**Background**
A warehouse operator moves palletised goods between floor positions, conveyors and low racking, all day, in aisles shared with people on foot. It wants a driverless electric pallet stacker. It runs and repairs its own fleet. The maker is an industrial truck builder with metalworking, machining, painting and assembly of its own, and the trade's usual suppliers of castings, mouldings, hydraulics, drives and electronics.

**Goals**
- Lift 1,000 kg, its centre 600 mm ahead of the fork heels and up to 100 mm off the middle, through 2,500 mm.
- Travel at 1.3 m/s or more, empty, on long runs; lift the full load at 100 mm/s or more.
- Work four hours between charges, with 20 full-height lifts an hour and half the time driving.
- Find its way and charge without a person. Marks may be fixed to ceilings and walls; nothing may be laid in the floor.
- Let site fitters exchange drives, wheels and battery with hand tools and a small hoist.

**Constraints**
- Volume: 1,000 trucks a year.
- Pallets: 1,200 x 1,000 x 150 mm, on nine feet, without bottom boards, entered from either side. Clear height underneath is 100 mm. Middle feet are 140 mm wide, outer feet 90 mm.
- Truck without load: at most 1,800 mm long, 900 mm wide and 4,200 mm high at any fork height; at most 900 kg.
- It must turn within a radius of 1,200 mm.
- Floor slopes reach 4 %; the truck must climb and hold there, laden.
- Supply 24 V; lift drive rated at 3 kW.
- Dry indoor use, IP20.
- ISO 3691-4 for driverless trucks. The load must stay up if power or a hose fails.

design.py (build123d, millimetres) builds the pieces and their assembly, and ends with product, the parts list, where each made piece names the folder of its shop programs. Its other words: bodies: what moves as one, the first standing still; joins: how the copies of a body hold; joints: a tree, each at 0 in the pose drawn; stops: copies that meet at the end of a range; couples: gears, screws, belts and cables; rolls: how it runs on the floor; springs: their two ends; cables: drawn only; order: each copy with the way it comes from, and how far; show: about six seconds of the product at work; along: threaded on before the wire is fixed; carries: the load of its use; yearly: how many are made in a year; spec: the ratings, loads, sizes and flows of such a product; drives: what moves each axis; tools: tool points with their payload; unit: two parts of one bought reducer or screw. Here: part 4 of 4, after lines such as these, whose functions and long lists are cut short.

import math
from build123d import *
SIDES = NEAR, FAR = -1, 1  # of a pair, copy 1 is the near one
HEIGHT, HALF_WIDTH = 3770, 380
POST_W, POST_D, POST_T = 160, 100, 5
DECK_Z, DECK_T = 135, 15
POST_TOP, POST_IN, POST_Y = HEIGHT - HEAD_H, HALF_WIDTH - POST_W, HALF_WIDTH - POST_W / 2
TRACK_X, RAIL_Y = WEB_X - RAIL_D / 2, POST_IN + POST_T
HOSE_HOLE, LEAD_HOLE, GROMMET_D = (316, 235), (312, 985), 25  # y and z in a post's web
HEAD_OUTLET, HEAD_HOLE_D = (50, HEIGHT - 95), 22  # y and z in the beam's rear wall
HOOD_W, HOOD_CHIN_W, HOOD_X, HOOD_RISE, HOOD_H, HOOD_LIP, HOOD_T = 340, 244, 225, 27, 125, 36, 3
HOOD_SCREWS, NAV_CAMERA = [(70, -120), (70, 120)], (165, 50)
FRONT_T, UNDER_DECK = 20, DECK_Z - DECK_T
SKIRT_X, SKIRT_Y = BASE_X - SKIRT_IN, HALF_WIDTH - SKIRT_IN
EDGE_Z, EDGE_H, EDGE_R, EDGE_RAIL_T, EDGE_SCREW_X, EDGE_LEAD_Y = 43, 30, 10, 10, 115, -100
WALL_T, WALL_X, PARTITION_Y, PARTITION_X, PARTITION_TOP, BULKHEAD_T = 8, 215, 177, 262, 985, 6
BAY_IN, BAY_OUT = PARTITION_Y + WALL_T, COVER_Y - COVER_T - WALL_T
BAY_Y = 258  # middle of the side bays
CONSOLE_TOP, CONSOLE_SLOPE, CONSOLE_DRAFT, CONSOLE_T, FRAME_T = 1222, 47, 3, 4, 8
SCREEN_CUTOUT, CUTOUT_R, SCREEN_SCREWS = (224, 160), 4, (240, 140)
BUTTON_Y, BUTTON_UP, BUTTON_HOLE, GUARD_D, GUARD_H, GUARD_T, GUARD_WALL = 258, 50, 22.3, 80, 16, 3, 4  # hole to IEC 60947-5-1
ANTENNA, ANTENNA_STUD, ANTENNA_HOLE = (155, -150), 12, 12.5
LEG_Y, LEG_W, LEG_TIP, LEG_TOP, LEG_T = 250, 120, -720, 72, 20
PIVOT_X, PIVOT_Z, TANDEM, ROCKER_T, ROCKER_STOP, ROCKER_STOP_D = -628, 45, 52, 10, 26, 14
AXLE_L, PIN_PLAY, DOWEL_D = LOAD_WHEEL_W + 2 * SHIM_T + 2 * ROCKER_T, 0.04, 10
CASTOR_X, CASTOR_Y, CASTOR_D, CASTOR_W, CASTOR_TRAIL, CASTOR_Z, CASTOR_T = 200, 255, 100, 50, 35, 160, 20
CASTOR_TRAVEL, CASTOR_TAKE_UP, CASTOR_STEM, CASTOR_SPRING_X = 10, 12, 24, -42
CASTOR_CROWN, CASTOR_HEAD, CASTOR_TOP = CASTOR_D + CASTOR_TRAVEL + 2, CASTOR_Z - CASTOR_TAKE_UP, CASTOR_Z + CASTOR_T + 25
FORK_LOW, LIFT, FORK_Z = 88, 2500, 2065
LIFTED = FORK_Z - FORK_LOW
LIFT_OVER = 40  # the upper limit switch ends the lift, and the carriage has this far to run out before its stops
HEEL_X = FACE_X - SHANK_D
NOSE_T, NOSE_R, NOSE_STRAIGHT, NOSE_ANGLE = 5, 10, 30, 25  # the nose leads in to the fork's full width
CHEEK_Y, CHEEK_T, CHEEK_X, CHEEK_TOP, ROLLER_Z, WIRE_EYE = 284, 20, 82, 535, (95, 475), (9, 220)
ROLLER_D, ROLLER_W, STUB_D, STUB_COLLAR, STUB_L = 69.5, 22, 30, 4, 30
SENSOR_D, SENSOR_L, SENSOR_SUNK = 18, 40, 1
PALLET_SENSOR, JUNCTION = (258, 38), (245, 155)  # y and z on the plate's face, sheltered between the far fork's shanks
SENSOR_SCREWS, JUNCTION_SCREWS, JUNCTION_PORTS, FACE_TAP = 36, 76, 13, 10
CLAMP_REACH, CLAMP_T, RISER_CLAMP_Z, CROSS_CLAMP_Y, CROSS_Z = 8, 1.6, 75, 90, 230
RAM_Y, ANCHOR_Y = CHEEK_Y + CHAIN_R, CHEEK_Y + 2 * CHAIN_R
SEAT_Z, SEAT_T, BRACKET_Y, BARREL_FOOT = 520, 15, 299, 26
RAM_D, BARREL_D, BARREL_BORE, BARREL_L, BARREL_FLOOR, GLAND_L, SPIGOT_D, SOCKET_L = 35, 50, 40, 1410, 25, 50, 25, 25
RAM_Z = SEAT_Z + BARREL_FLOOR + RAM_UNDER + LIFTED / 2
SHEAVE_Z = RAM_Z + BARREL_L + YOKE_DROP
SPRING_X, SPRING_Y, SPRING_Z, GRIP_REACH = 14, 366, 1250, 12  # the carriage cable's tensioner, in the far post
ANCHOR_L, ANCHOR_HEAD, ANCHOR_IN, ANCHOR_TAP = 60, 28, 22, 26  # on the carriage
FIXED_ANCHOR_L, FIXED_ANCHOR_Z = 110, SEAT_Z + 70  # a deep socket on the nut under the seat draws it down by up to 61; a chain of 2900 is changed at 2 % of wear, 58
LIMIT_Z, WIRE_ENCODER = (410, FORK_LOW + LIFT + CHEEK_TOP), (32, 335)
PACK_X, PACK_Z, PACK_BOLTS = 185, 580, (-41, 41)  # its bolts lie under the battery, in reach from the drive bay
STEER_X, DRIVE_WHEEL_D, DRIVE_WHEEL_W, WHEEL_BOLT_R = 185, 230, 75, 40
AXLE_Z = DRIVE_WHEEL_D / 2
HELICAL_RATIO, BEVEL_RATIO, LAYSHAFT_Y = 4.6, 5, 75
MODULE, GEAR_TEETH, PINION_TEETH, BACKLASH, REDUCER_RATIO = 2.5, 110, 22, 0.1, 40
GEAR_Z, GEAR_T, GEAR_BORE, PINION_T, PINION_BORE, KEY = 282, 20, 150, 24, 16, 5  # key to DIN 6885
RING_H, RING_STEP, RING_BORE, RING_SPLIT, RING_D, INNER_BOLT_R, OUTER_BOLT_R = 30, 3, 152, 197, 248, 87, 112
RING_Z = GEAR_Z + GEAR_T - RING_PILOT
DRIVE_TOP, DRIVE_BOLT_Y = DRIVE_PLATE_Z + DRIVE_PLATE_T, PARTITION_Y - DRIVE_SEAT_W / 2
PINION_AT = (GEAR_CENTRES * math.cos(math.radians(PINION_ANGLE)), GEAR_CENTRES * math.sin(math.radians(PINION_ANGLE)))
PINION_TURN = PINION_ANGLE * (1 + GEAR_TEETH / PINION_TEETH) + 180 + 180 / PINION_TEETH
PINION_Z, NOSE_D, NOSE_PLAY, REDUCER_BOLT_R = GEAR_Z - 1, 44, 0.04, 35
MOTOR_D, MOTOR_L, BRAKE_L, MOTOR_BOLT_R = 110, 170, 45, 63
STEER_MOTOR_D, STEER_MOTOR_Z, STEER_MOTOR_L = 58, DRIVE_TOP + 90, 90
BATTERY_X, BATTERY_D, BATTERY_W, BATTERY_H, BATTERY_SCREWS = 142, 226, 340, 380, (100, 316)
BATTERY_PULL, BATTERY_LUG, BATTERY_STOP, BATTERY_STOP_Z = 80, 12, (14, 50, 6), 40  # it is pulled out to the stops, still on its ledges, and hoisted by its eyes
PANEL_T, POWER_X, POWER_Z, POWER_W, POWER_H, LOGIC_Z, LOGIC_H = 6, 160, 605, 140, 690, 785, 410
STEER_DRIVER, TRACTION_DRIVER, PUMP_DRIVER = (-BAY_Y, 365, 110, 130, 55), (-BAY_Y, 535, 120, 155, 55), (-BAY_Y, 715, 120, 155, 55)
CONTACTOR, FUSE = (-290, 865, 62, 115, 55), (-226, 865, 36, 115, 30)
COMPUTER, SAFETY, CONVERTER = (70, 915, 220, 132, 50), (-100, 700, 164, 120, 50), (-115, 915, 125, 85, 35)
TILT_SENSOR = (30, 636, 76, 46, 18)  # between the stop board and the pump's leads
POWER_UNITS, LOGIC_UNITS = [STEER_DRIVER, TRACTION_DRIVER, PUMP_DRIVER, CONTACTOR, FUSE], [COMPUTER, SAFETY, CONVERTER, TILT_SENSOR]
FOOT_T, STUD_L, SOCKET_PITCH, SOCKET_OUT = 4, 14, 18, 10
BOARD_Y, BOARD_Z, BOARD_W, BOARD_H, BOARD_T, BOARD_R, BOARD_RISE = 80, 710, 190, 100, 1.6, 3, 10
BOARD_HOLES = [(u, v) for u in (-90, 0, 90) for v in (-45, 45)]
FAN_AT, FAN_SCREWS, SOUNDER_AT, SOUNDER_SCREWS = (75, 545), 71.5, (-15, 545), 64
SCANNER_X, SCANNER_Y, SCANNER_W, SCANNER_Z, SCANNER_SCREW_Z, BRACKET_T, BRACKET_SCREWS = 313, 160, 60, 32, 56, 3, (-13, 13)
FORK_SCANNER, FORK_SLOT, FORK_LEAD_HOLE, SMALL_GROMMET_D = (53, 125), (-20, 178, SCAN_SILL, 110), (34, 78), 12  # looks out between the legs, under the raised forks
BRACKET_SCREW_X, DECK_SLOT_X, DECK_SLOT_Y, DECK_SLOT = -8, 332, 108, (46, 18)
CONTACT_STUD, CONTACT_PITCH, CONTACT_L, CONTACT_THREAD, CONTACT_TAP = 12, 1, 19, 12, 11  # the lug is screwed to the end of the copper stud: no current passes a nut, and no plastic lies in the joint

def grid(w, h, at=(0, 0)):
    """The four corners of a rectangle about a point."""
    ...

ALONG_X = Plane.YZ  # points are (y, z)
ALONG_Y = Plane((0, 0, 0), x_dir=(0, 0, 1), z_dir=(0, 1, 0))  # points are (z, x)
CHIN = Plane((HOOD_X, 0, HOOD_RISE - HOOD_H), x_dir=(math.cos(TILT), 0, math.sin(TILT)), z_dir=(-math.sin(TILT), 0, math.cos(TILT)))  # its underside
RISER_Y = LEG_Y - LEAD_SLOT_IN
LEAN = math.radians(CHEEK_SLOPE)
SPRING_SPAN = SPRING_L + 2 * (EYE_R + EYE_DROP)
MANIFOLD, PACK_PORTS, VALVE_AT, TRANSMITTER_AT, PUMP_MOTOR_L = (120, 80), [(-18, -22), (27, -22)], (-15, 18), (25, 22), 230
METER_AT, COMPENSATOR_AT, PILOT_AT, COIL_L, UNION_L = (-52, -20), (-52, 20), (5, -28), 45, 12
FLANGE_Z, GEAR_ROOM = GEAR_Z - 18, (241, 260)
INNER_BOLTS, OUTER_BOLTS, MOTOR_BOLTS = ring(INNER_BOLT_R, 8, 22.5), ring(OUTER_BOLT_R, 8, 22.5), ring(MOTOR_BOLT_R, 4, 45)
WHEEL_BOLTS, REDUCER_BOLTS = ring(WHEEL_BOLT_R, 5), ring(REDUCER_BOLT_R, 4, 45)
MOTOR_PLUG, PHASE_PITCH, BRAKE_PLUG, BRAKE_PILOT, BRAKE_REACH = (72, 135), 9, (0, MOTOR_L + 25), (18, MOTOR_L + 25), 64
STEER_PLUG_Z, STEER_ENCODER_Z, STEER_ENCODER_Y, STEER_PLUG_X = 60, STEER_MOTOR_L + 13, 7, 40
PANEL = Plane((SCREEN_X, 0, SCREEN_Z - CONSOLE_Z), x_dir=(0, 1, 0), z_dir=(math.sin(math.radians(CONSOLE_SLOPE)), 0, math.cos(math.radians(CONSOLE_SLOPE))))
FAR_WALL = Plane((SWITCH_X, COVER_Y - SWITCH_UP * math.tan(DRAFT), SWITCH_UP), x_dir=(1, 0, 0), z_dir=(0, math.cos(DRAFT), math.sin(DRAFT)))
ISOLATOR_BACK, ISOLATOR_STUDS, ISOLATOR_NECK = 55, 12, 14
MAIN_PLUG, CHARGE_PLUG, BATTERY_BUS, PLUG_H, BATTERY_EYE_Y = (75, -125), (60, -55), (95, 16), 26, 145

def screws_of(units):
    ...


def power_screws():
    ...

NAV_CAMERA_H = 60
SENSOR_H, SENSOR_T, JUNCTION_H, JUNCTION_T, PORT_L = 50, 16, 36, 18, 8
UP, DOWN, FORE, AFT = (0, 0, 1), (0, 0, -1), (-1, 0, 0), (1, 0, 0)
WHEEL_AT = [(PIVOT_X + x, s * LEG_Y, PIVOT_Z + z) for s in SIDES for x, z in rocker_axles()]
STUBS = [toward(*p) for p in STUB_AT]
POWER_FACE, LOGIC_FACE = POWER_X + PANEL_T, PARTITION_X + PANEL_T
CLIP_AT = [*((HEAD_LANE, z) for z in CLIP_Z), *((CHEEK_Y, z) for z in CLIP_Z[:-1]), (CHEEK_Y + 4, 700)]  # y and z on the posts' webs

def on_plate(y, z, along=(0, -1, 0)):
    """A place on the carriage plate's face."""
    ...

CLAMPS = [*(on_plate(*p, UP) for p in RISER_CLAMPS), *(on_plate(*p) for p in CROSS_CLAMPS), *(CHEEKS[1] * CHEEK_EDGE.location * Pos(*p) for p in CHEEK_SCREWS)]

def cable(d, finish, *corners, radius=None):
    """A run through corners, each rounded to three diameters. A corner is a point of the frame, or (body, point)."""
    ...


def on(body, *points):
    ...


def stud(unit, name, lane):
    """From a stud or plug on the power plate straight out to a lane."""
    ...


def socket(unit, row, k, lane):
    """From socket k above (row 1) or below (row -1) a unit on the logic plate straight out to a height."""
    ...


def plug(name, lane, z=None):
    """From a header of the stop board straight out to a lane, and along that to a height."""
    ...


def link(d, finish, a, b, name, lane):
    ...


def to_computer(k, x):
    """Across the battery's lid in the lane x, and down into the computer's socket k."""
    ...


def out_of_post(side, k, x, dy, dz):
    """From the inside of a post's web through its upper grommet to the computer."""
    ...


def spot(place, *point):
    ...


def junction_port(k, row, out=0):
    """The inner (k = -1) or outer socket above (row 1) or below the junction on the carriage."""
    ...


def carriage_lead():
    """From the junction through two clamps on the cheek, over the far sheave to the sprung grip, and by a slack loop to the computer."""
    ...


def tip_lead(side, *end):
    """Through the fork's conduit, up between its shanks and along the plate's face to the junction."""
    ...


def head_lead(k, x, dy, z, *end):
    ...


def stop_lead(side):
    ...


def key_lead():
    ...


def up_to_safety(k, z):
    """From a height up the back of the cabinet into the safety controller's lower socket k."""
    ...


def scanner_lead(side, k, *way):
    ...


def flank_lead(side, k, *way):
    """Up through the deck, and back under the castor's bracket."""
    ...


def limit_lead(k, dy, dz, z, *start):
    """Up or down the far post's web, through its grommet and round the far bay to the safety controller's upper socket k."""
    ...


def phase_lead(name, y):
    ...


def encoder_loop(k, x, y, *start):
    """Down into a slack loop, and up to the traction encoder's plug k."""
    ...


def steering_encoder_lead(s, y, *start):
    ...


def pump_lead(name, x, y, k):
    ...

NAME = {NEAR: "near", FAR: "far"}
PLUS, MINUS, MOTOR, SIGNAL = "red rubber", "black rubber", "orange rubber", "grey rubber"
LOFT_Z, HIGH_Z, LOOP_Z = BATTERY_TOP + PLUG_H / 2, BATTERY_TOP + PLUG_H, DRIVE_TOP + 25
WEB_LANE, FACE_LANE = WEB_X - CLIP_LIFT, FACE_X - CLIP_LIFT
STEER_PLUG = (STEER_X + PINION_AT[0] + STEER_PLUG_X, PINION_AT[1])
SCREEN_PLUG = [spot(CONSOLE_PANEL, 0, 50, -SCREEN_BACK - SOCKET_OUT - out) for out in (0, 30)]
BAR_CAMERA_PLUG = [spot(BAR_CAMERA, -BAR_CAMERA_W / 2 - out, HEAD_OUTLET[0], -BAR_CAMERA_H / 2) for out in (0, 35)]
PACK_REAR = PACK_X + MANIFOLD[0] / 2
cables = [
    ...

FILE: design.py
    cable(4, MINUS, *stud(PUMP_DRIVER, "minus", 305), (305, -235, 800), (305, -235, 985), *socket(CONVERTER, 1, 1, 985)[::-1]),

    pump_lead("motor plus", 296, 212, 1), pump_lead("motor minus", 283, 198, 0),
    phase_lead("U", PHASE_PITCH), phase_lead("V", 0), phase_lead("W", -PHASE_PITCH),
    encoder_loop(0, 278, -24, *stud(TRACTION_DRIVER, "encoder", 316), (316, -24, 505)),
    encoder_loop(1, 286, -34, *up_to_safety(7, 465)[::-1], (324, -34, 430)),
    cable(5, SIGNAL, *plug("brake", 316, 560), (316, 24, 500), (316, 24, LOOP_Z),
          *on("steering", (278, 24, LOOP_Z), (278, BRAKE_PLUG[0], RING_Z + BRAKE_PLUG[1]), (STEER_X + BRAKE_REACH, BRAKE_PLUG[0], RING_Z + BRAKE_PLUG[1]))),
    cable(8, MOTOR, *stud(STEER_DRIVER, "motor", 285), (285, -150, 385), (160, -150, STEER_MOTOR_Z + STEER_PLUG_Z), (125, STEER_PLUG[1], STEER_MOTOR_Z + STEER_PLUG_Z), (*STEER_PLUG, STEER_MOTOR_Z + STEER_PLUG_Z)),
    steering_encoder_lead(-1, -162, *stud(STEER_DRIVER, "encoder", 300), (300, -230, 440), (285, -162, 440)),
    steering_encoder_lead(1, -148, *up_to_safety(0, 470)[::-1], (290, -148, 470)),

    cable(6, SIGNAL, *socket(CONVERTER, -1, 0, 815), (283, -60, 815), *plug("supply", 305, 815)[::-1]),
    cable(6, SIGNAL, *socket(SAFETY, 1, 6, 784), *plug("safety", 322, 784)[::-1]),
    cable(4, SIGNAL, (LOGIC_FACE + TILT_SENSOR[4] + STUD_L, *TILT_SENSOR[:2]), (312, *TILT_SENSOR[:2]), (312, -14, TILT_SENSOR[1]), (312, -14, 770), *socket(SAFETY, 1, 7, 770)[::-1]),
    cable(6, SIGNAL, *socket(COMPUTER, -1, 3, 800), *plug("computer", 305, 800)[::-1]),
    cable(5, SIGNAL, *socket(SAFETY, 1, 5, 833), *socket(COMPUTER, -1, 0, 833)[::-1]),
    cable(5, SIGNAL, *socket(SAFETY, 1, 1, 790), (320, -205, 790), (306, -235, 735), (306, -284, 730), *stud(PUMP_DRIVER, "torque off", 306)[::-1]),
    link(5, SIGNAL, PUMP_DRIVER, TRACTION_DRIVER, "torque off", 255), link(5, SIGNAL, TRACTION_DRIVER, STEER_DRIVER, "torque off", 255),
    cable(4, SIGNAL, *socket(SAFETY, 1, 2, 808), (276, -205, 808), (276, -250, 808), *stud(CONTACTOR, "mirror", 276)[::-1]),
    cable(5, SIGNAL, *socket(COMPUTER, -1, 1, 825), (314, 40, 825), (314, -225, 825), *stud(PUMP_DRIVER, "bus", 310)[::-1]),
    link(5, SIGNAL, PUMP_DRIVER, TRACTION_DRIVER, "bus", 255), link(5, SIGNAL, TRACTION_DRIVER, STEER_DRIVER, "bus", 255),
    cable(5, SIGNAL, (BATTERY_X + BATTERY_BUS[0] + 12, BATTERY_BUS[1], LOFT_Z), *socket(COMPUTER, 1, 0, LOFT_Z)[::-1]),
    stop_lead(NEAR), stop_lead(FAR), key_lead(),
    cable(5, SIGNAL, *plug("contactor", 325, 635), (325, -205, 635), (318, -245, 680), (318, -245, 860), (282, -245, 860), *stud(CONTACTOR, "coil", 270)[::-1]),
    cable(5, SIGNAL, *plug("valve", 315), (315, BAY_Y + VALVE_AT[0], PACK_Z + VALVE_AT[1]), (PACK_REAR + COIL_L, BAY_Y + VALVE_AT[0], PACK_Z + VALVE_AT[1])),
    cable(4, SIGNAL, *stud(PUMP_DRIVER, "valve", 268), (268, -205, 660), (272, -205, 590), (298, -170, 590), (298, 150, 590),
          *((x, BAY_Y + METER_AT[0], PACK_Z + METER_AT[1]) for x in (310, PACK_REAR + COIL_L))),
    cable(4, SIGNAL, (PACK_REAR + 35, BAY_Y + TRANSMITTER_AT[0], PACK_Z + TRANSMITTER_AT[1]), (300, BAY_Y + TRANSMITTER_AT[0], PACK_Z + TRANSMITTER_AT[1]), (300, 283, 645), (280, 283, 680), (278, 200, 812), (280, 120, 812), *socket(COMPUTER, -1, 2, 812)[::-1]),
    cable(4, SIGNAL, *plug("fan", 305, 568), (80, FAN_AT[0] + 35, 568), (FRONT_T + 25, FAN_AT[0] + 35, 568)),
    cable(4, SIGNAL, *plug("sounder", 305, 568), (110, 96, 568), (80, *SOUNDER_AT), (FRONT_T + 30, *SOUNDER_AT)),
    scanner_lead(NEAR, 2, (335, -120, 185)), scanner_lead(FAR, 4, (335, DECK_SLOT_Y + 8, 215), (330, -91, 215)),
    flank_lead(NEAR, 1, (336, -145, 153)), flank_lead(FAR, 6, (335, 150, 153), (335, 150, 235), (331, -55, 235)),
    cable(5, SIGNAL, (FORK_LEAD_HOLE[0], FORK_SCANNER[1] - SCANNER_W / 2, 60), (*FORK_LEAD_HOLE, 60), (*FORK_LEAD_HOLE, 160), (FORK_LEAD_HOLE[0], 170, 140), (290, 170, 140), (335, 135, 160),
          (335, 135, 228), (330, -73, 228), *up_to_safety(5, 280)),
    cable(4, SIGNAL, (SKIRT_X, EDGE_LEAD_Y, EDGE_Z), (328, EDGE_LEAD_Y, EDGE_Z), (328, -DECK_SLOT_Y + 3, 155), (335, -DECK_SLOT_Y, 185), *up_to_safety(3, 280)),
    limit_lead(3, -6, 2, 780, (WEB_LANE, CHEEK_Y, LIMIT_Z[1] - 25), (WEB_LANE, CHEEK_Y, 1060), (WEB_LANE, LEAD_HOLE[0] - 6, 1020)),
    limit_lead(4, -5, -5, 772, (WEB_LANE, CHEEK_Y, LIMIT_Z[0] + 25), (WEB_LANE, CHEEK_Y, 900), (WEB_LANE, LEAD_HOLE[0] - 5, 950)),

    head_lead(2, 120, -5, HEAD_OUTLET[1] + 5, (*NAV_CAMERA, HEIGHT + HOOD_RISE - HOOD_T - NAV_CAMERA_H - SOCKET_OUT), (*NAV_CAMERA, HEAD_OUTLET[1] + 5)),
    head_lead(1, 130, 1, HEAD_OUTLET[1] - 4, *BAR_CAMERA_PLUG, (125, HEAD_OUTLET[0], HEAD_OUTLET[1] - 4)),
    cable(7, SIGNAL, *SCREEN_PLUG, (185, 52, 1060), *to_computer(3, 210)),
    cable(4, SIGNAL, (*ANTENNA, CONSOLE_TOP - 12), (*ANTENNA, 1070), (140, 88, 1070), *to_computer(4, 140)),
    tip_lead(NEAR, (FACE_LANE, -RISER_Y, FORK_Z + CROSS_Z), (FACE_LANE, JUNCTION[0] - JUNCTION_PORTS, FORK_Z + CROSS_Z), junction_port(-1, 1, 15), junction_port(-1, 1)),
    tip_lead(FAR, (FACE_LANE, RISER_Y, FORK_Z + RISER_CLAMP_Z + 15), junction_port(-1, -1, 12), junction_port(-1, -1)),
    cable(4, SIGNAL, *on("carriage", spot(on_plate(*PALLET_SENSOR), 0, SENSOR_H / 2, JUNCTION_T / 2), junction_port(1, -1))),
    carriage_lead(),
    cable(4, SIGNAL, (WIRE_ENCODER[0], WIRE_ENCODER[1] + 15, DECK_Z + 59), (WIRE_ENCODER[0], WIRE_ENCODER[1] + 15, 260), (WEB_LANE, 345, 310), (WEB_LANE, 296, 370), (WEB_LANE, 296, 470), (WEB_LANE, CHEEK_Y + 8, 560), (WEB_LANE, CHEEK_Y + 8, 860),
          (WEB_LANE, LEAD_HOLE[0] + 1, 950), *out_of_post(FAR, 5, 114, 1, -5)),
]


# ---------------------------------------------------------------- product

def n(name, *numbers):
    """Copies of a piece by their numbers; its first, if none is given."""
    return [f"{name}-{k}" for k in numbers or [1]]


def upto(name, count, first=1):
    return n(name, *range(first, count + 1))


def one(*names):
    return [f"{name}-1" for name in names]


def each(k, *names):
    return [f"{name}-{k}" for name in names]


def two(k, *names):
    """Of pieces that come two to a wheel, leg or post: those of the k-th."""
    return [f"{name}-{j}" for name in names for j in (2 * k - 1, 2 * k)]

def made(names, material, finish):
    return {name: {"folder": name.lower().replace(" ", "_"), "material": material, "finish": finish} for name in names.split(", ")}


def bought(what, finish, grams, material="steel", **more):
    return {"bought": what, "finish": finish, "material": material, "grams": grams, **more}


def tapped(d, pitch, z0, z1, points=((0, 0),), plane=Plane.XY, male=False):
    return [{"male": male, "d": d, "pitch": pitch, "from": list(plane.from_local_coords((*p, z0))), "to": list(plane.from_local_coords((*p, z1)))} for p in points]


def put(copies, way=UP, travel=60, **more):
    return {"put": copies, "from": list(way), "travel": travel, **more}


def lead(copies, *moves):
    """A step whose way in has corners; the moves go from its place outward."""
    return {"put": copies, "path": [list(move) for move in moves]}


def group(name, first, *steps):
    return {"group": name, "steps": [{"put": first}, *steps]}


def hinge(name, carrier, point, axis, **more):
    return {"name": name, "type": "hinge", "on": carrier, "moves": name, "at": list(point), "axis": list(axis), **more}


S235, S355, S460, C45 = "mild steel S235", "structural steel S355", "structural steel S460", "steel C45"
BLACK, BLUE, GREY = "#1c1c1e paint", "#1f6bf0 paint", "#3c3c3e paint"
CYLINDER = "single-acting hydraulic cylinder 35 x 1290, 16 MPa, with hose-burst valve"
PACK = "hydraulic power pack 24 V 3 kW, 7 l/min, relief 14.5 MPa, with check valve, seat valve, pressure-compensated proportional lowering valve 0.5 to 7 l/min and pressure transmitter"
GEARBOX = "helical-bevel wheel gearbox 23:1, 400 N m"
TRACTION = "servo motor 24 V 1.25 kW 3000 rpm with load-dependent spring brake, 3.5 to 13 N m by pilot pressure, and two-output safety encoder"
GEARMOTOR = "planetary servo gearmotor 24 V 165 W 40:1 with two-output absolute safety encoder"
SLEWING, MAST_ROLLER, CASTOR = "four-point slewing bearing 152 x 248 x 30, sealed", "mast roller bearing 30 x 69.5 x 22, sealed", "sprung swivel castor 100 x 50, adjusting stem M24, 400 kg, travel 10, 600 to 1000 N"
DRIVE_WHEEL, SCANNER = "drive wheel 230 x 75, polyurethane on iron", "safety laser scanner 24 V 4 W, 270 degrees, protective field 4 m, range 10 m"
FLANK_SCANNER = "compact safety laser scanner 24 V 4 W, 270 degrees, protective field 2 m, range 10 m"
SCREEN, BUTTON = "touch panel 10.4 inch 24 V 12 W", "emergency stop switch 22 mm, mushroom head, two NC contacts 24 V 6 A"
WHEEL_BEARING = "ball bearing 6204-2RS C4, 20 x 47 x 14"
KEY_LOCK = "key switch 22 mm, two positions, 24 V 3 A"
ISOLATOR_SWITCH, CONTACT_EDGE = "battery isolator switch 24 V 300 A, lockable", "safety contact edge 24 V, rubber profile on an aluminium rail, bent to order"

pieces = {
    **made("Deck, Front plate, Leg plate, Leg bar, Carriage plate, Cheek, Fork, Fork rib, Fork nose, Roller stub", S355, BLACK),
    **made("Bulkhead, Partition, Side wall, Isolator wall, Drive seat, Steering stop, Battery ledge, Battery stop, Castor bracket, Console rail, Tab, Skirt, Scanner bracket, Fork conduit", S235, BLACK),
    **made("Near post, Far post, Cylinder seat, Cylinder pad, Post cap", S355, BLUE), **made("Rail", S460, BLUE),
    **made("Mast tie", S355, BLACK), **made("Head beam, Head end", S235, GREY), **made("Sensor hood, Cover", "steel DC01", BLUE),
    **made("Drive plate, Rocker plate", S355, "zinc steel"), **made("Chain keeper", S235, "zinc steel"),
    **made("Yoke, Sheave, Steering gear", C45, "blackened steel"),
    **made("Sheave pin, Wheel axle, Rocker pin, Steering pinion", "alloy steel 42CrMo4", "blackened steel"),
    **made("Wheel hub, Wheel spacer, Sheave spacer", S235, "steel"),
    **made("Wheel tread", "TPU", "#2a5fd8 plastic"), **made("Side pad, Guide shoe", "PA6", "white plastic"),
    **made("Console, Console frame", "ABS", "#262628 plastic"), **made("Button guard, Contact block", "acetal (POM)", "black plastic"),
    **made("Power plate, Logic plate", "aluminium 5052-H32", "aluminium"), **made("Charging contact", "copper", "silver"), **made("Stop board", "FR4", "green"),

    "Cylinder": bought(CYLINDER, BLACK, 8300), "Ram": bought(CYLINDER, "chrome", 10650),
    "Pump manifold": bought(PACK, "aluminium", 4800, "aluminium", threads=tapped(10, 1.5, BAY_IN - BAY_Y, BAY_IN - BAY_Y + 20, [(0, x) for x in PACK_BOLTS], ALONG_Y)),
    "Pump motor": bought(PACK, BLACK, 14000), "Oil tank": bought(PACK, "white plastic", 4800, "HDPE"),
    "Chain anchor": bought("anchor bolt M10 x 110 for leaf chain LH0844, 44 kN", "blackened steel", 110, threads=tapped(10, 1.5, 0, -FIXED_ANCHOR_L, male=True)),
    "Carriage anchor": bought("anchor bolt M10 x 60 for leaf chain LH0844, 44 kN", "blackened steel", 80, threads=tapped(10, 1.5, 0, -ANCHOR_L, male=True)),
    "Roller inner ring": bought(MAST_ROLLER, "steel", 140), "Mast roller": bought(MAST_ROLLER, "steel", 370),
    "Wheel inner ring": bought(WHEEL_BEARING, "steel", 36), "Wheel outer ring": bought(WHEEL_BEARING, "steel", 72),
    "Castor stem": bought(CASTOR, "blackened steel", 1300, threads=tapped(CASTOR_STEM, 3, CASTOR_HEAD, CASTOR_TOP, male=True)),
    "Castor fork": bought(CASTOR, BLACK, 1600), "Castor wheel": bought(CASTOR, "black plastic", 1500, "polyurethane"),
    "Gearbox housing": bought(GEARBOX, GREY, 16000, "ductile iron", threads=tapped(8, 1.25, GEAR_Z, FLANGE_Z + 3, OUTER_BOLTS) + tapped(8, 1.25, RING_Z, RING_Z - 17, MOTOR_BOLTS)),
    "Gearbox pinion": bought(GEARBOX, "steel", 170), "Gearbox layshaft": bought(GEARBOX, "steel", 2000),
    "Gearbox output": bought(GEARBOX, "steel", 2800, threads=tapped(10, 1.5, 0, 12, WHEEL_BOLTS)),
    "Drive rim": bought(DRIVE_WHEEL, "zinc steel", 5400, "cast iron"), "Drive tyre": bought(DRIVE_WHEEL, "#2a5fd8 plastic", 1200, "polyurethane"),
    "Traction stator": bought(TRACTION, BLACK, 6000, "aluminium"), "Traction rotor": bought(TRACTION, "steel", 3000),
    "Traction brake": bought(TRACTION, "zinc steel", 2700), "Traction encoder": bought(TRACTION, "aluminium", 250, "aluminium"),
    "Slewing inner ring": bought(SLEWING, "steel", 2600, threads=tapped(8, 1.25, RING_H, RING_H - 20, INNER_BOLTS)), "Slewing outer ring": bought(SLEWING, "steel", 3600),
    "Reducer housing": bought(GEARMOTOR, "aluminium", 1100), "Reducer output": bought(GEARMOTOR, "steel", 700, threads=tapped(5, 0.8, PINION_Z + 0.5, PINION_Z + 14)),
    "Steering stator": bought(GEARMOTOR, BLACK, 900, "aluminium"), "Steering rotor": bought(GEARMOTOR, "steel", 400), "Steering encoder": bought(GEARMOTOR, "black plastic", 120, "aluminium"),
    "Battery": bought("LiFePO4 battery pack 25.6 V 180 Ah with BMS, protection and thermistors", GREY, 58000, threads=tapped(8, 1.25, 0, 16, grid(*BATTERY_SCREWS))),
    "Steering controller": bought("servo drive 24 V 30 A, CAN, with safe torque off", "aluminium", 600, "aluminium"),
    "Traction controller": bought("traction inverter 24 V 110 A, CAN, with safe torque off", "aluminium", 1100, "aluminium"),
    "Pump controller": bought("pump motor controller 24 V 250 A, CAN, with safe torque off and a current-regulated valve output", "aluminium", 1100, "aluminium"),
    "Main contactor": bought("contactor 24 V 250 A with mirror contact", "black plastic", 650, "PBT"), "Main fuse": bought("fuse block with a 250 A and a 15 A fuse", "black plastic", 200, "PBT"),
    "Precharge resistor": bought("aluminium-housed resistor 47 ohm 50 W", "aluminium", 35, "aluminium"),
    "Isolator": bought(ISOLATOR_SWITCH, "black plastic", 300, "PBT", threads=tapped(22, 1, -WALL_T, ISOLATOR_NECK, male=True)),
    "Isolator knob": bought(ISOLATOR_SWITCH, "#c0281e plastic", 50, "PA6", threads=tapped(22, 1, 0, ISOLATOR_NECK + 1)),
    "Computer": bought("navigation computer 24 V 30 W with inertial sensor", GREY, 1400, "aluminium"),
    "Safety controller": bought("safety controller 24 V 3 W with speed monitor", "yellow plastic", 400, "PC"), "Converter": bought("isolating DC converter 24 V 10 A with enable input", "aluminium", 500, "aluminium"),
    "Tilt sensor": bought("two-axis safety tilt sensor 24 V 1 W", "black plastic", 100, "PBT"),
    "Fan": bought("fan 80 mm 24 V 3 W", "black plastic", 90, "PBT"), "Sounder": bought("warning sounder 24 V 2 W", "black plastic", 90, "ABS"),
    "Antenna": bought("Wi-Fi puck antenna, stud M12 x 1", "black plastic", 60, "ABS", threads=tapped(ANTENNA_STUD, 1, 0, -12, male=True)),
    "Scanner": bought(SCANNER, BLUE, 200, "aluminium", threads=tapped(4, 0.7, -SCANNER_W / 2, 8 - SCANNER_W / 2, [(y, SCANNER_SCREW_Z - SCANNER_Z) for y in BRACKET_SCREWS], ALONG_X)),
    "Scanner window": bought(SCANNER, "black plastic", 50, "PC"),
    "Flank scanner": bought(FLANK_SCANNER, BLACK, 150, "aluminium"), "Flank window": bought(FLANK_SCANNER, "black plastic", 30, "PC"),
    "Contact edge": bought(CONTACT_EDGE, "black rubber", 600, "rubber EPDM"),
    "Edge rail": bought(CONTACT_EDGE, "black paint", 450, "aluminium",
                        threads=[t for s in SIDES for t in tapped(5, 0.8, s * SKIRT_Y, s * (SKIRT_Y + 9), [(EDGE_Z, EDGE_SCREW_X)], ALONG_Y)] + tapped(5, 0.8, SKIRT_X, SKIRT_X + 9, [(0, EDGE_Z)], ALONG_X)),
    "Ceiling camera": bought("navigation camera 24 V 4 W", "black plastic", 300, "aluminium", threads=tapped(4, 0.7, 0, -10, grid(46, 46))),
    "Obstacle camera": bought("3D obstacle camera with warning lamp 24 V 8 W", "black plastic", 800, "aluminium"),
    "Tip sensor": bought("photoelectric sensor M18 24 V", "nickel", 45, "brass", threads=tapped(SENSOR_D, 1, NOSE_T - SENSOR_SUNK, 0, male=True)),
    "Pallet sensor": bought("flat photoelectric sensor 24 V", "black plastic", 30, "zinc"), "Sensor junction": bought("sensor junction 24 V, three M8 sockets", "yellow plastic", 60, "PBT"),
    "Lead clamp": bought("rubber-lined P-clamp DIN 3016 for a 5 mm cable", "zinc steel", 4), "Lead grip": bought("strain relief grip with eye, for a 5 mm cable", "black plastic", 8, "PA6"),
    "Lead spring": bought("extension spring 1.2 x 12, body 145 free, 0.14 N/mm, 8 N wound in", "steel", 36, "spring steel"),
    "Spring stud": bought("spring anchor stud M6", "zinc steel", 5, threads=tapped(6, 1, 0, -POST_T, male=True)),
    "Limit switch": bought("flat inductive safety switch 24 V, range 8", "yellow plastic", 30, "aluminium"), "Height encoder": bought("draw-wire encoder 3 m 24 V", "aluminium", 600, "aluminium"),
    "Wire stud": bought("draw-wire stud M6", "zinc steel", 10, threads=tapped(6, 1, 0, -12, male=True)),
    "Screen": bought(SCREEN, "black plastic", 1400, "aluminium", threads=tapped(4, 0.7, 0, 8, grid(*SCREEN_SCREWS))), "Screen glass": bought(SCREEN, "#35f0e6 plastic", 250, "glass"),
    "Stop button": bought(BUTTON, "#ff7a1a plastic", 45, "PA6", threads=tapped(22, 1, GUARD_T, -16, male=True)),
    "Stop contacts": bought(BUTTON, "black plastic", 50, "PA6", threads=tapped(22, 1, -CONSOLE_T, -18)),
    "Key switch": bought(KEY_LOCK, "black plastic", 50, "PA6", threads=tapped(22, 1, 0, -16, male=True)),
    "Key contacts": bought(KEY_LOCK, "black plastic", 40, "PA6", threads=tapped(22, 1, -CONSOLE_T, -18)),
    "Contact lug": bought("crimp lug DIN 46235, 16 mm2, M6", "silver", 10, "copper"), "Cable clip": bought("self-adhesive cable clip 14 x 6.5", "black plastic", 1.5, "PA6"),
    "Pad shim": bought("shim washer 6.4 x 25 x 1", "steel", 4), "Rocker dowel": bought("dowel pin ISO 8735 10 x 28, which can be pulled", "steel", 15),
    "Board pillar": bought("hexagon pillar M3 x 10, male and female", "brass", 2, "brass", threads=tapped(3, 0.5, 0, -PANEL_T, male=True) + tapped(3, 0.5, BOARD_RISE, 3)),
    "Grommet": bought("grommet 25 x 21 x 5", "black rubber", 3, "rubber"), "Head grommet": bought("grommet 22 x 18 x 6", "black rubber", 3, "rubber"),
    "Cap grommet": bought("grommet 22 x 18 x 26", "black rubber", 5, "rubber"), "Deck grommet": bought("oval grommet 46 x 18 x 15", "black rubber", 5, "rubber"),
    "Scanner grommet": bought("grommet 12 x 8 x 15", "black rubber", 2, "rubber"),
    "Rocker bush": bought("plain bush 20 x 23 x 10, ISO 3547", "bronze", 8, "bronze"),
    "Roller circlip": bought("circlip DIN 471 30", "blackened steel", 3, "spring steel", flexible=True), "Pin circlip": bought("circlip DIN 471 20", "blackened steel", 1.3, "spring steel", flexible=True),
    "Wheel shim": bought("support washer DIN 988 20 x 28 x 2", "steel", 5), "Sheave shim": bought("support washer DIN 988 20 x 28 x 2", "steel", 5),
    "Pinion key": bought("parallel key DIN 6885 5 x 5 x 18", "steel", 3), "Pinion washer": bought("shaft end washer 5.5 x 24 x 3", "zinc steel", 10),
    "Pallet": bought("plastic pallet 1200 x 1000, open underneath", "#1448c8 plastic", 14000, "HDPE", prop=True),
    "Carton": bought("pallet carton", "#d8bc8c paint", 3000, "card", prop=True),
    **{name: {"bought": size} for size, names in {
        "BEARING 6304": "Sheave inner ring, Sheave outer ring", "INSERT M6x8": "Console insert",
        "ISO4017 M16x90": "Lift stop screw", "ISO4762 M12x45": "Drive bolt", "ISO4762 M12x25": "Head bolt", "ISO4762 M10x20": "Wheel bolt",
        "ISO4762 M8x50": "Outer ring bolt", "ISO4762 M8x35": "Inner ring bolt", "ISO4762 M8x25": "Motor bolt", "ISO4762 M8x20": "Ear screw, Battery screw",
        "ISO4762 M6x16": "Console screw", "ISO4762 M6x12": "Plate screw, Contact screw", "ISO4762 M5x50": "Flank screw", "ISO4762 M5x30": "Chin screw", "CLINCH M5": "Chin nut, Bracket nut", "ISO4762 M5x20": "Reducer bolt, Bracket screw",
        "ISO4762 M5x16": "Encoder screw", "ISO4762 M5x12": "Pinion screw", "ISO4762 M4x30": "Fan screw", "ISO4762 M4x10": "Power screw, Logic screw, Sounder screw", "ISO4762 M3x6": "Board screw",
        "ISO7380 M10x25": "Pack bolt", "ISO7380 M6x12": "Skirt screw", "ISO7380 M6x10": "Hood screw, Cover screw", "ISO7380 M5x20": "Block screw", "ISO7380 M5x10": "Edge screw",
        "ISO7380 M4x20": "Sensor screw", "ISO7380 M4x12": "Limit screw, Junction screw", "ISO7380 M4x10": "Camera screw, Screen screw, Clamp screw, Keeper screw",
        "ISO7380 M4x8": "Scanner screw", "ISO10642 M6x20": "Shoe screw", "ISO10642 M6x16": "Pad screw", "DIN137 M6": "Lug washer",
        "ISO4026 M8x20": "Yoke screw", "ISO4026 M6x16": "Rocker screw", "ISO4026 M5x12": "Pin screw", "ISO4032 M10": "Anchor nut", "ISO4035 M12x1": "Contact nut, Antenna nut",
        "ISO4032 M24": "Castor nut", "ISO7040 M5": "Block nut", "ISO7089 M8": "Ear shim", "ISO7089 M12": "Contact washer",
    }.items() for name in names.split(", ")},
}
pieces["Charging contact"]["threads"] = tapped(CONTACT_STUD, CONTACT_PITCH, -CONTACT_L, CONTACT_THREAD - CONTACT_L, male=True)
pieces["Cheek"]["threads"] = tapped(10, 1.5, CHEEK_TOP, CHEEK_TOP - ANCHOR_TAP, [(CHEEK_T / 2, TRACK_X)], ALONG_Y)

PAIR = [(1, NEAR), (2, FAR)]
POST, WALL = {1: "Near post-1", 2: "Far post-1"}, {1: "Side wall-1", 2: "Isolator wall-1"}
FOUR = range(1, 5)

bodies = {
    "frame": one("Deck"),
    "carriage": [*one("Carriage plate", "Pallet sensor", "Sensor junction", "Wire stud", "Pallet"), *two(1, "Carton", "Carriage anchor"), *two(2, "Anchor nut"),
                 *two(1, "Cheek", "Fork", "Fork nose", "Fork conduit", "Tip sensor", "Sensor screw", "Junction screw"), *upto("Lead clamp", len(CLAMPS)), *upto("Clamp screw", len(CLAMPS)),
                 *(c for k in FOUR for c in each(k, "Fork rib", "Roller stub", "Roller inner ring", "Roller circlip", "Pad shim", "Side pad", "Pad screw"))],
    **{f"mast roller {k}": each(k, "Mast roller") for k in FOUR},
    **{f"{NAME[s]} ram": each(k, "Ram", "Yoke", "Yoke screw", "Sheave pin", "Pin circlip", "Pin screw", "Sheave spacer", "Chain keeper", "Guide shoe", "Shoe screw") + two(k, "Sheave inner ring", "Sheave shim", "Keeper screw") for k, s in PAIR},
    **{f"{NAME[s]} sheave": each(k, "Sheave") + two(k, "Sheave outer ring") for k, s in PAIR},
    **{f"{NAME[s]} rocker": two(k, "Rocker plate", "Rocker bush", "Wheel axle", "Wheel spacer") + [c for j in (2 * k - 1, 2 * k) for c in two(j, "Wheel inner ring", "Wheel shim")] for k, s in PAIR},
    **{f"load wheel {k}": each(k, "Wheel hub", "Wheel tread") + two(k, "Wheel outer ring") for k in FOUR},
    **{f"{NAME[s]} castor": each(k, "Castor fork") for k, s in PAIR},
    **{f"{NAME[s]} castor wheel": each(k, "Castor wheel") for k, s in PAIR},
    "steering": [*one("Gearbox housing", "Steering gear", "Slewing outer ring", "Traction stator", "Traction brake", "Traction encoder"), *upto("Outer ring bolt", 8), *upto("Motor bolt", 4)],
    "traction": [*one("Gearbox output", "Drive rim", "Drive tyre"), *upto("Wheel bolt", 5)],
    "layshaft": one("Gearbox layshaft"),
    "traction rotor": one("Traction rotor", "Gearbox pinion"),
    "steering pinion": one("Reducer output", "Steering pinion", "Pinion key", "Pinion washer", "Pinion screw"),
    "steering rotor": one("Steering rotor"),
}

# MAG fillet welds, with a throat of 0.7 times the thinner wall and 6 at most. Screws that join metal to metal and have no lock nut get medium threadlocker.
# Each post is straightened with its rail in it, and a gauge bar holds the rails parallel in the jig and while the head's bolts are tightened.
# Drive seats and cylinder pads are tapped before welding, and are bolted to the jig by their threads; a seat is stitched underneath, 25 clear of each hole.
welds = [
    ("Front plate-1", "Deck-1"), ("Bulkhead-1", "Deck-1"), ("Mast tie-1", "Bulkhead-1"), ("Tab-1", "Partition-1"), ("Tab-2", "Partition-1"), ("Tab-3", "Side wall-1"), ("Tab-4", "Side wall-1"),
    ("Steering stop-1", "Bulkhead-1"), *((tab, "Front plate-1") for tab in n("Tab", 9, 11)), *((tab, "Deck-1") for tab in n("Tab", 10, 12, 13, 14)),
    *((c, to) for k in (1, 2) for c in two(k, "Leg plate") for to in ("Deck-1", "Front plate-1", f"Leg bar-{k}")),
    *((c, POST[k]) for k in (1, 2) for c in [*each(k, "Rail", "Cylinder seat", "Cylinder pad", "Post cap"), WALL[k], *one("Deck", "Bulkhead", "Mast tie")]),
    *((c, "Deck-1") for c in [*two(1, "Rail", "Partition"), *WALL.values()]), *((c, "Bulkhead-1") for c in two(1, "Partition")),
    *((c, f"Partition-{k}") for k in (1, 2) for c in each(k, "Drive seat", "Battery ledge", "Battery stop", "Castor bracket") + n("Tab", 4 + k, 6 + k)),
    *((c, WALL[k]) for k in (1, 2) for c in each(k, "Castor bracket", "Console rail")),
    *((c, "Head beam-1") for c in two(1, "Head end")),
    *((c, "Carriage plate-1") for c in two(1, "Cheek", "Fork") + upto("Fork rib", 4)),
    *((c, f"Cheek-{k}") for k in (1, 2) for c in two(k, "Roller stub")),
    *((c, f"Fork-{k}") for k in (1, 2) for c in two(k, "Fork rib") + each(k, "Fork nose", "Fork conduit")),
    *((c, f"Fork nose-{k}") for k in (1, 2) for c in two(k, "Fork rib")),
]
presses = [
    *((c, f"Wheel hub-{k}") for k in FOUR for c in two(k, "Wheel outer ring")), *((c, f"Wheel axle-{k}") for k in FOUR for c in two(k, "Wheel inner ring")),
    *((a, p) for k in (1, 2) for a in two(k, "Wheel axle") for p in two(k, "Rocker plate")),
    *(each(k, "Rocker bush", "Rocker plate") for k in FOUR), *(each(k, "Rocker dowel", "Leg plate") for k in FOUR),
    *((c, f"Sheave-{k}") for k in (1, 2) for c in two(k, "Sheave outer ring")),
    *((c, "Sensor hood-1") for c in two(1, "Chin nut")), *((c, f"Scanner bracket-{k}") for k in (1, 2, 3) for c in two(k, "Bracket nut")),
    *((c, "Console frame-1") for c in upto("Console insert", 4)),  # knurled, and melted in
    ("Gearbox pinion-1", "Traction rotor-1"),
]
joins = [
    *([*pair, "weld"] for pair in welds), *([*pair, "press"] for pair in presses),
    *([*each(k, "Wheel tread", "Wheel hub"), "overmould"] for k in FOUR),
    *([*each(k, "Roller circlip", "Roller stub"), "snap"] for k in FOUR), *([*each(k, "Pin circlip", "Sheave pin"), "snap"] for k in (1, 2)),
    *([c, POST[k], "snap"] for k in (1, 2) for c in two(k, "Grommet")), *([c, "Deck-1", "snap"] for c in two(1, "Deck grommet") + upto("Scanner grommet", 3)),
    *([c, "Head beam-1", "snap"] for c in one("Head grommet", "Cap grommet")),
    *([c, POST[1 if y < 0 else 2], "glue"] for c, (y, _) in zip(upto("Cable clip", len(CLIP_AT)), CLIP_AT)),
    ["Console-1", "Console frame-1", "glue"], ["Screen glass-1", "Screen-1", "glue"], *(["Pallet-1", c, "rests"] for c in two(1, "Fork")), ["Carton-1", "Pallet-1", "rests"], ["Carton-2", "Carton-1", "rests"],
]

ROCKING = math.degrees(2 * math.asin((ROCKER_STOP_D - DOWEL_D) / 4 / ROCKER_STOP))
TRAVEL = [-LIFTED, LIFT + LIFT_OVER - LIFTED]
joints = [
    {"name": "lift", "type": "slide", "on": "frame", "moves": "carriage", "at": [TRACK_X, 0, FORK_Z], "axis": list(UP), "range": TRAVEL},
    *({"name": f"{NAME[s]} ram", "type": "slide", "on": "frame", "moves": f"{NAME[s]} ram", "at": [TRACK_X, s * RAM_Y, SEAT_Z + BARREL_L], "axis": list(UP), "range": [v / 2 for v in TRAVEL]} for s in SIDES),
    *(hinge(f"{NAME[s]} sheave", f"{NAME[s]} ram", (TRACK_X, s * RAM_Y, SHEAVE_Z), AFT) for s in SIDES),
    *(hinge(f"mast roller {k}", "carriage", (stub * Pos(0, 0, STUB_COLLAR + ROLLER_W / 2)).position, (0, 1, 0)) for k, stub in zip(FOUR, STUBS)),
    hinge("steering", "frame", (STEER_X, 0, RING_Z + RING_H / 2), UP, range=[-90, 90]),
    hinge("steering pinion", "frame", (STEER_X + PINION_AT[0], PINION_AT[1], DRIVE_TOP), UP),
    hinge("steering rotor", "frame", (STEER_X + PINION_AT[0], PINION_AT[1], STEER_MOTOR_Z + STEER_MOTOR_L / 2), UP),
    hinge("traction", "steering", (STEER_X, 0, AXLE_Z), (0, 1, 0)),
    hinge("layshaft", "steering", (STEER_X, LAYSHAFT_Y, GEAR_ROOM[0]), UP),
    hinge("traction rotor", "steering", (STEER_X, 0, RING_Z + MOTOR_L / 2), UP),
    *(hinge(f"{NAME[s]} rocker", "frame", (PIVOT_X, s * LEG_Y, PIVOT_Z), (0, 1, 0), range=[-ROCKING, ROCKING]) for s in SIDES),  # swings freely, to follow the floor
    *(hinge(f"load wheel {k}", f"{NAME[NEAR if k < 3 else FAR]} rocker", p, (0, 1, 0)) for k, p in zip(FOUR, WHEEL_AT)),
    *(hinge(f"{NAME[s]} castor", "frame", (CASTOR_X, s * CASTOR_Y, DECK_Z), UP) for s in SIDES),  # each also springs up by 10
    *(hinge(f"{NAME[s]} castor wheel", f"{NAME[s]} castor", (CASTOR_X + CASTOR_TRAIL, s * CASTOR_Y, CASTOR_D / 2), (0, 1, 0)) for s in SIDES),
]


def across(s):
    return (0, s, 0)


def load_wheel(k):
    outer, inner = two(k, "Wheel outer ring"), two(k, "Wheel inner ring")
    return group(f"wheel {k}", each(k, "Wheel hub"), put(each(k, "Wheel tread"), across(1), in_place="poured"),  # injected round the hub
                 put([outer[0], inner[0]], across(-1), 20), put(each(k, "Wheel spacer"), across(1), 50), put([outer[1], inner[1]], across(1), 20))


def rocker(k):
    wheels, plates = (2 * k - 1, 2 * k), two(k, "Rocker plate")
    return group(f"rocker {k}", plates[:1], put(two(k, "Wheel axle"), across(1), 20), put(n("Wheel shim", *(2 * j - 1 for j in wheels)), across(1), 80),
                 *(put([f"@wheel {j}"], across(1), 80) for j in wheels), put(n("Wheel shim", *(2 * j for j in wheels)), across(1), 20), put(plates[1:], across(1), 20),
                 *(put([c], across(s), 20) for c, s in zip(two(k, "Rocker bush"), SIDES)))


def sheave(k):
    outer, inner = two(k, "Sheave outer ring"), two(k, "Sheave inner ring")
    return [group(f"sheave {k}", each(k, "Sheave"), put([outer[0], inner[0]], FORE, 20), put(each(k, "Sheave spacer"), AFT, 40), put([outer[1], inner[1]], AFT, 20)),
            group(f"yoke {k}", each(k, "Yoke"), put([f"@sheave {k}"], UP, 70), put(two(k, "Sheave shim"), UP, 50), put(each(k, "Sheave pin"), FORE, 80), put(each(k, "Pin circlip"), AFT, 10),
                  put(each(k, "Pin screw"), UP, 20), put(each(k, "Chain keeper"), UP, 50), put(two(k, "Keeper screw"), FORE, 20),
                  put(each(k, "Guide shoe"), AFT, 20), put(each(k, "Shoe screw"), AFT, 30))]


def post(k):
    return group(f"post {k}", [POST[k]], put(each(k, "Rail"), FORE, 110), put(each(k, "Cylinder seat", "Cylinder pad", "Post cap"), FORE, 110))


def fork(k):
    return group(f"fork {k}", each(k, "Fork"), *(put([c], across(s), 30) for c, s in zip(two(k, "Fork rib"), SIDES)), put(each(k, "Fork nose"), DOWN, 70), put(each(k, "Fork conduit"), DOWN, 70))


def scanner(k, way, *path):
    return [group(f"scanner {k}", each(k, "Scanner bracket"), put(two(k, "Bracket nut"), DOWN, 10), put(each(k, "Scanner", "Scanner window"), way, 70), put(two(k, "Scanner screw"), -Vector(way), 20)),
            lead([f"@scanner {k}"], *path), put(two(k, "Bracket screw"), UP, 30)]


def roller(k, s):
    way = across(-s)
    return [put(each(k, "Roller inner ring", "Mast roller"), way, 40), *(put(each(k, name), way, 30) for name in ("Roller circlip", "Pad shim", "Side pad", "Pad screw"))]


OUT_OF_POST, OUT_OF_CABINET = (-110, 0, 0), (400, 0, 0)
PANEL_OUT = tuple(PANEL.z_dir)
PANEL_IN = tuple(-PANEL.z_dir)
order = [
    # Chassis and mast are welded in one jig
    {"put": one("Deck")}, put(one("Front plate"), DOWN, 110), put(upto("Tab", 14, 9), DOWN),
    *(step for k in (1, 2) for step in (group(f"leg {k}", each(k, "Leg bar"), *(put([c], across(s), 30) for c, s in zip(two(k, "Leg plate"), SIDES))), put([f"@leg {k}"], DOWN, 110))),
    post(1), put(["@post 1"]), post(2), put(["@post 2"]), put(one("Bulkhead"), FORE), put(one("Steering stop"), AFT), put(one("Mast tie"), FORE, 110),
    *(step for k, s in PAIR for step in (group(f"partition {k}", each(k, "Partition"), put(each(k, "Drive seat", "Battery ledge", "Battery stop"), across(-s)), put(n("Tab", 6 + k), across(-s)),
                                               put(n("Tab", 4 + k, *([1, 2] if s == NEAR else [])), across(s))),
                                         put([f"@partition {k}"], AFT, 350), put(each(k, "Castor bracket"), AFT, 270),
                                         group(f"side {k}", [WALL[k]], put(each(k, "Console rail") + n("Tab", 3, 4) * (s == NEAR), across(-s))), put([f"@side {k}"], across(s), 110))),
    # Passive wheels
    *(load_wheel(k) for k in FOUR),
    *(step for k, s in PAIR for step in (rocker(k), put([f"@rocker {k}"], UP, 90), put(each(k, "Rocker pin"), across(s), 130), put(two(k, "Rocker screw"), UP, 30),
                                         *(put([c], across(j), 35) for c, j in zip(two(k, "Rocker dowel"), SIDES)),
                                         put(each(k, "Castor stem", "Castor fork", "Castor wheel"), DOWN, 220))),
    put(two(1, "Castor nut"), UP, 45),
    put(n("Scanner grommet", 1), UP, 25), put(n("Scanner grommet", 2, 3), DOWN, 25), *scanner(3, FORE, (0, 0, -120)),
    # The drive unit is built on the bench and goes in whole
    group("drive unit", one("Gearbox housing", "Gearbox pinion", "Gearbox layshaft", "Gearbox output"), put(one("Drive rim", "Drive tyre"), across(-1), 120), put(upto("Wheel bolt", 5), across(-1)),
          put(one("Steering gear")), put(one("Slewing inner ring", "Slewing outer ring")), put(upto("Outer ring bolt", 8)), put(one("Drive plate")), put(upto("Inner ring bolt", 8)),
          put(one("Traction stator", "Traction rotor", "Traction brake", "Traction encoder"), UP, 100), put(upto("Motor bolt", 4), UP, 40),
          put(one("Reducer housing", "Reducer output", "Steering stator", "Steering rotor", "Steering encoder"), UP, 90), put(upto("Reducer bolt", 4), UP, 30),
          put(one("Pinion key"), (math.cos(math.radians(PINION_TURN)), math.sin(math.radians(PINION_TURN)), 0), 10), *(put(one(name), DOWN, 40) for name in ("Steering pinion", "Pinion washer", "Pinion screw"))),
    lead(["@drive unit"], (0, 0, 140), OUT_OF_CABINET), put(upto("Drive bolt", 6)),
    # Lift
    put(upto("Grommet", 4), AFT, 20), put(two(1, "Deck grommet"), UP, 25),
    put(upto("Cable clip", len(CLIP_AT)), FORE, 110), lead(one("Spring stud"), (0, -10, 0), OUT_OF_POST),
    lead(one("Lead spring"), (0, 0, -5), OUT_OF_POST), lead(one("Lead grip"), (0, 0, -5), (12, 0, 0), (0, 0, 20), OUT_OF_POST),
    put(two(1, "Limit switch"), FORE, 110), put(upto("Limit screw", 4), FORE, 110), put(one("Height encoder"), FORE, 110), lead(two(1, "Encoder screw"), (0, 0, 110), OUT_OF_POST),
    *(step for k in (1, 2) for step in (group(f"anchor {k}", each(k, "Chain anchor"), put(each(k, "Anchor nut"), DOWN, 70)), lead([f"@anchor {k}"], (0, 0, 50), OUT_OF_POST),
                                        put(each(4 + k, "Anchor nut"), DOWN, 30), lead(each(k, "Ear shim"), (0, 0, 5), OUT_OF_POST),
                                        lead(each(k, "Cylinder", "Ram"), (0, 0, 60), OUT_OF_POST), lead(each(k, "Ear screw"), (0, 0, 110), OUT_OF_POST))),
    fork(1), fork(2), *(group(f"cheek {k}", each(k, "Cheek"), put(two(k, "Roller stub"), across(-s), 30)) for k, s in PAIR),
    *(group(f"anchor {k}", each(k - 2, "Carriage anchor"), put(each(k, "Anchor nut"), DOWN)) for k in (3, 4)),
    group("carriage", one("Carriage plate"), *(put([f"@{name} {k}"], way) for name, way in (("fork", FORE), ("cheek", AFT)) for k in (1, 2)),
          *(step for k in FOUR for step in roller(k, NEAR if k < 3 else FAR)), put(["@anchor 3"]), put(["@anchor 4"]),
          lead(two(1, "Tip sensor"), (10, 0, 0), (0, 0, -50)), put(one("Pallet sensor", "Sensor junction") + upto("Lead clamp", len(CLAMPS)), FORE),
          put(two(1, "Sensor screw", "Junction screw") + upto("Clamp screw", 4), FORE), put(n("Clamp screw", 5, 6), (-math.cos(LEAN), 0, math.sin(LEAN)), 20)),
    put(["@carriage"], UP, POST_TOP - FORK_Z + 100), put(two(1, "Lift stop screw"), FORE, 110), lead(one("Wire stud"), (0, 15, 0), (0, 0, 60), OUT_OF_POST),
    *(step for k in (1, 2) for step in (*sheave(k), lead([f"@yoke {k}"], (0, 0, 30), OUT_OF_POST), put(each(k, "Yoke screw"), FORE))),
    # Head
    group("head", one("Head beam"), *(put(each(k, "Head end"), across(s), 20) for k, s in PAIR)), put(["@head"]), put(upto("Head bolt", 4), UP, 210), put(one("Head grommet"), AFT, 20), lead(one("Cap grommet"), (0, 0, -35), OUT_OF_POST),
    group("hood", one("Sensor hood"), put(two(1, "Chin nut"), CHIN.z_dir, 10), lead(one("Ceiling camera"), (0, 0, -35), (-120, 0, 0)), put(upto("Camera screw", 4), UP, 20), put(one("Obstacle camera"), -CHIN.z_dir), put(two(1, "Chin screw"), -CHIN.z_dir)),
    put(["@hood"]), put(two(1, "Hood screw"), UP, 30),
    # Hydraulics and electrics
    put(one("Pump manifold", "Pump motor", "Oil tank"), AFT, 260), lead(two(1, "Pack bolt"), (0, -70, 0), OUT_OF_CABINET),
    lead(one("Fan", "Sounder"), (30, 0, 0), (0, 0, 80), OUT_OF_CABINET), lead(upto("Fan screw", 4) + two(1, "Sounder screw"), (50, 0, 0), (0, 0, 80), OUT_OF_CABINET),
    lead(one("Isolator"), (0, -30, 0), OUT_OF_CABINET), put(one("Isolator knob"), across(1), 30),
    lead(one("Battery"), (BATTERY_PULL - 2, 0, 0), (0, 0, 430), OUT_OF_CABINET), lead(upto("Battery screw", 4), (0, 0, -70), OUT_OF_CABINET),
    group("power", one("Power plate"), put(one("Steering controller", "Traction controller", "Pump controller", "Main contactor", "Main fuse", "Precharge resistor"), AFT), put(upto("Power screw", len(power_screws())), AFT, 80)),
    put(["@power"], AFT, 220), put(upto("Plate screw", 4), AFT, 220),
    group("logic", one("Logic plate"), put(one("Computer", "Safety controller", "Converter", "Tilt sensor"), AFT), put(upto("Logic screw", len(screws_of(LOGIC_UNITS))), AFT, 80),
          put(upto("Board pillar", len(BOARD_HOLES)), AFT, 20), put(one("Stop board"), AFT), put(upto("Board screw", len(BOARD_HOLES)), AFT, 20)),
    put(["@logic"], AFT, 120), put(upto("Plate screw", 8, 5), AFT, 100),
    *scanner(1, AFT, (100, 0, 0)), *scanner(2, AFT, (100, 0, 0)),
    *(step for k, s in PAIR for step in (put(each(k, "Flank scanner", "Flank window"), across(s), 80), put(two(k, "Flank screw"), across(s), 70))),
    # Covers
    group("skirt", one("Skirt"), put(one("Edge rail", "Contact edge"), DOWN), *(put(each(k, "Edge screw"), way, 20) for k, way in ((1, across(1)), (2, across(-1)), (3, FORE))),
          put(one("Contact block"), AFT), put(two(1, "Block screw", "Charging contact"), AFT, 30),
          put(two(1, "Block nut", "Contact washer"), FORE, 30), *(put(two(1, name), FORE, 30) for name in ("Contact nut", "Contact lug", "Lug washer", "Contact screw"))),
    put(["@skirt"], AFT, 360), *(put(two(k, "Skirt screw"), way, 20) for k, way in ((1, across(-1)), (2, across(1)), (3, AFT))),
    group("console frame", one("Console frame"), put(upto("Console insert", 4), UP, 20)),
    group("console", one("Console"), put(one("Screen", "Screen glass"), PANEL_OUT), put(upto("Screen screw", 4), PANEL_IN, 20), put(two(1, "Button guard"), PANEL_OUT, 30),
          put(two(1, "Stop button"), PANEL_OUT, 40), put(two(1, "Stop contacts"), PANEL_IN, 20),
          put(one("Key switch"), FAR_WALL.z_dir, 30), put(one("Key contacts"), -FAR_WALL.z_dir, 20), put(one("Antenna"), UP, 30), put(one("Antenna nut"), DOWN, 20), put(["@console frame"], DOWN, 30)),
    put(["@console"], AFT, 280), put(upto("Console screw", 4), DOWN, 25),
    put(one("Cover"), AFT, 200), *(put(upto("Cover screw", 3 * k, 3 * k - 2), across(s), 20) for k, s in PAIR),
    put(one("Pallet"), UP, 200), *(put([c], FORE, 1100) for c in two(1, "Carton")),
]

product = {
    "name": "Autonomous stacker forklift",
    "yearly": 1000,
    "pieces": pieces,
    "bodies": bodies,
    "joins": joins,
    "joints": joints,
    "stops": [
        {"joint": "lift", "at": TRAVEL[0], "between": ["Cheek-1", "Deck-1"]}, {"joint": "lift", "at": TRAVEL[1], "between": ["Mast roller-2", "Lift stop screw-1"]},
        *({"joint": f"{NAME[s]} rocker", "at": end * ROCKING, "between": each(2 * k, "Rocker plate", "Rocker dowel")} for k, s in PAIR for end in SIDES),
    ],

    "couples": [
        *({"follows": f"{NAME[s]} ram", "drive": "lift", "ratio": 0.5, "cable": True} for s in SIDES),
        *({"follows": f"mast roller {k}", "drive": "lift", "friction": True, "between": [f"Mast roller-{k}", f"Rail-{(k + 1) // 2}"]} for k in FOUR),
        {"follows": "steering pinion", "drive": "steering", "ratio": -GEAR_TEETH / PINION_TEETH, "between": one("Steering pinion", "Steering gear")},
        {"follows": "steering rotor", "drive": "steering pinion", "ratio": REDUCER_RATIO, "between": one("Steering rotor", "Reducer output"), "unit": True},
        {"follows": "layshaft", "drive": "traction", "ratio": BEVEL_RATIO, "between": one("Gearbox layshaft", "Gearbox output"), "unit": True},
        {"follows": "traction rotor", "drive": "layshaft", "ratio": -HELICAL_RATIO, "between": one("Gearbox pinion", "Gearbox layshaft"), "unit": True},
    ],
    "drives": [
        # Two rams of 9.6 cm2, halved by the chains, x 0.95. The rated load takes 12.1 MPa, and 13.2 when it lies 100 aside; the relief valve opens at 14 and passes all 7 l/min at 14.5
        {"joint": "lift", "by": one("Cylinder", "Ram"), "rated": 12800, "peak": 13200, "speed": 120, "brake": True},
        # 0.525 N m x 200 x 0.85; 3000 rpm
        {"joint": "steering", "by": one("Steering stator", "Steering rotor"), "rated": 89, "peak": 180, "speed": 90},
        # 4 N m x 23 x 0.93; 3000 rpm is 1.57 m/s. The inverter's 110 A give the peak, which climbs 5 % laden.
        # Empty, the load wheels lift at 1320 N with the forks at 360, and at 940 N with them right up. The peak is 1220 N, and above 360 the inverter keeps to the rated 740 N.
        # A safety stop is by the brake alone, and the brake follows the load without any electrics: 3.5 N m up to 1.5 MPa in the rams, then 1 N m a MPa, up to 13 N m.
        # With the gearbox's loss and 1.5 % of rolling drag that is 860 N empty, of which the floor feels 790 (the rest stops the rotor), and 3050 N laden, which would tip it at 4000 N with the forks up.
        # It stops from 1 m/s in 460 empty and 300 laden, and holds 2.0 times the pull of 5 % empty, 3.0 times laden; should the pilot hose burst, its springs and the drag still hold it laden.
        # The longest stop is the empty truck's, from 1.5 m/s down 5 %: 1.8 m, and 3.0 m with 0.2 s of response and a brake 15 % weak.
        # The protective fields are sized for that case on every floor and at every load: 3.3 m at 1.5 m/s, 2.3 m at 1.2, 0.5 m at 0.3. On a slope the forks point uphill
        {"joint": "traction", "by": one("Traction stator", "Traction rotor"), "rated": 85, "peak": 140, "speed": 780, "brake": True},
    ],
    "tools": [{"on": "Fork-1", "at": [HEEL_X - 600, 0, FORK_Z], "payload_kg": 1000}],
    "rolls": {"along": list(FORE), "driven_by": "traction",
              "wheels": [["traction", "Drive tyre-1"], *([f"load wheel {k}", f"Wheel tread-{k}"] for k in FOUR), *([f"{NAME[s]} castor wheel", f"Castor wheel-{k}"] for k, s in PAIR)]},
    "springs": [{"copy": "Lead spring-1", "from": ["frame", [SPRING_X, SPRING_Y, SPRING_Z]], "to": ["frame", [SPRING_X, SPRING_Y, SPRING_Z + SPRING_SPAN]]}],
    "cables": cables,
    "order": order,
    "show": [
        {"move": {"lift": 300 - FORK_Z}, "seconds": 1.6}, {"move": {"steering": 90}, "seconds": 0.6}, {"move": {"steering": 0}, "seconds": 0.6},
        {"move": {"traction": -450}, "seconds": 1.2}, {"move": {"lift": LIFT - LIFTED}, "seconds": 1.8}, {"move": {"lift": 0, "traction": 0}, "seconds": 1.2},
    ],
    "carries": [{"on": two(1, "Fork"), "newtons": 9810}],
    "spec": {"grams": 750000, "volts": 24, "watts": 3000, "ip": 20,
             "flows": [{"of": "hydraulic oil", "bar": 145, "in": [TRACK_X, s * RAM_Y, SEAT_Z - SEAT_T - 30], "out": [TRACK_X, s * RAM_Y, RAM_Z - 10], "bore": 8} for s in SIDES]},
}
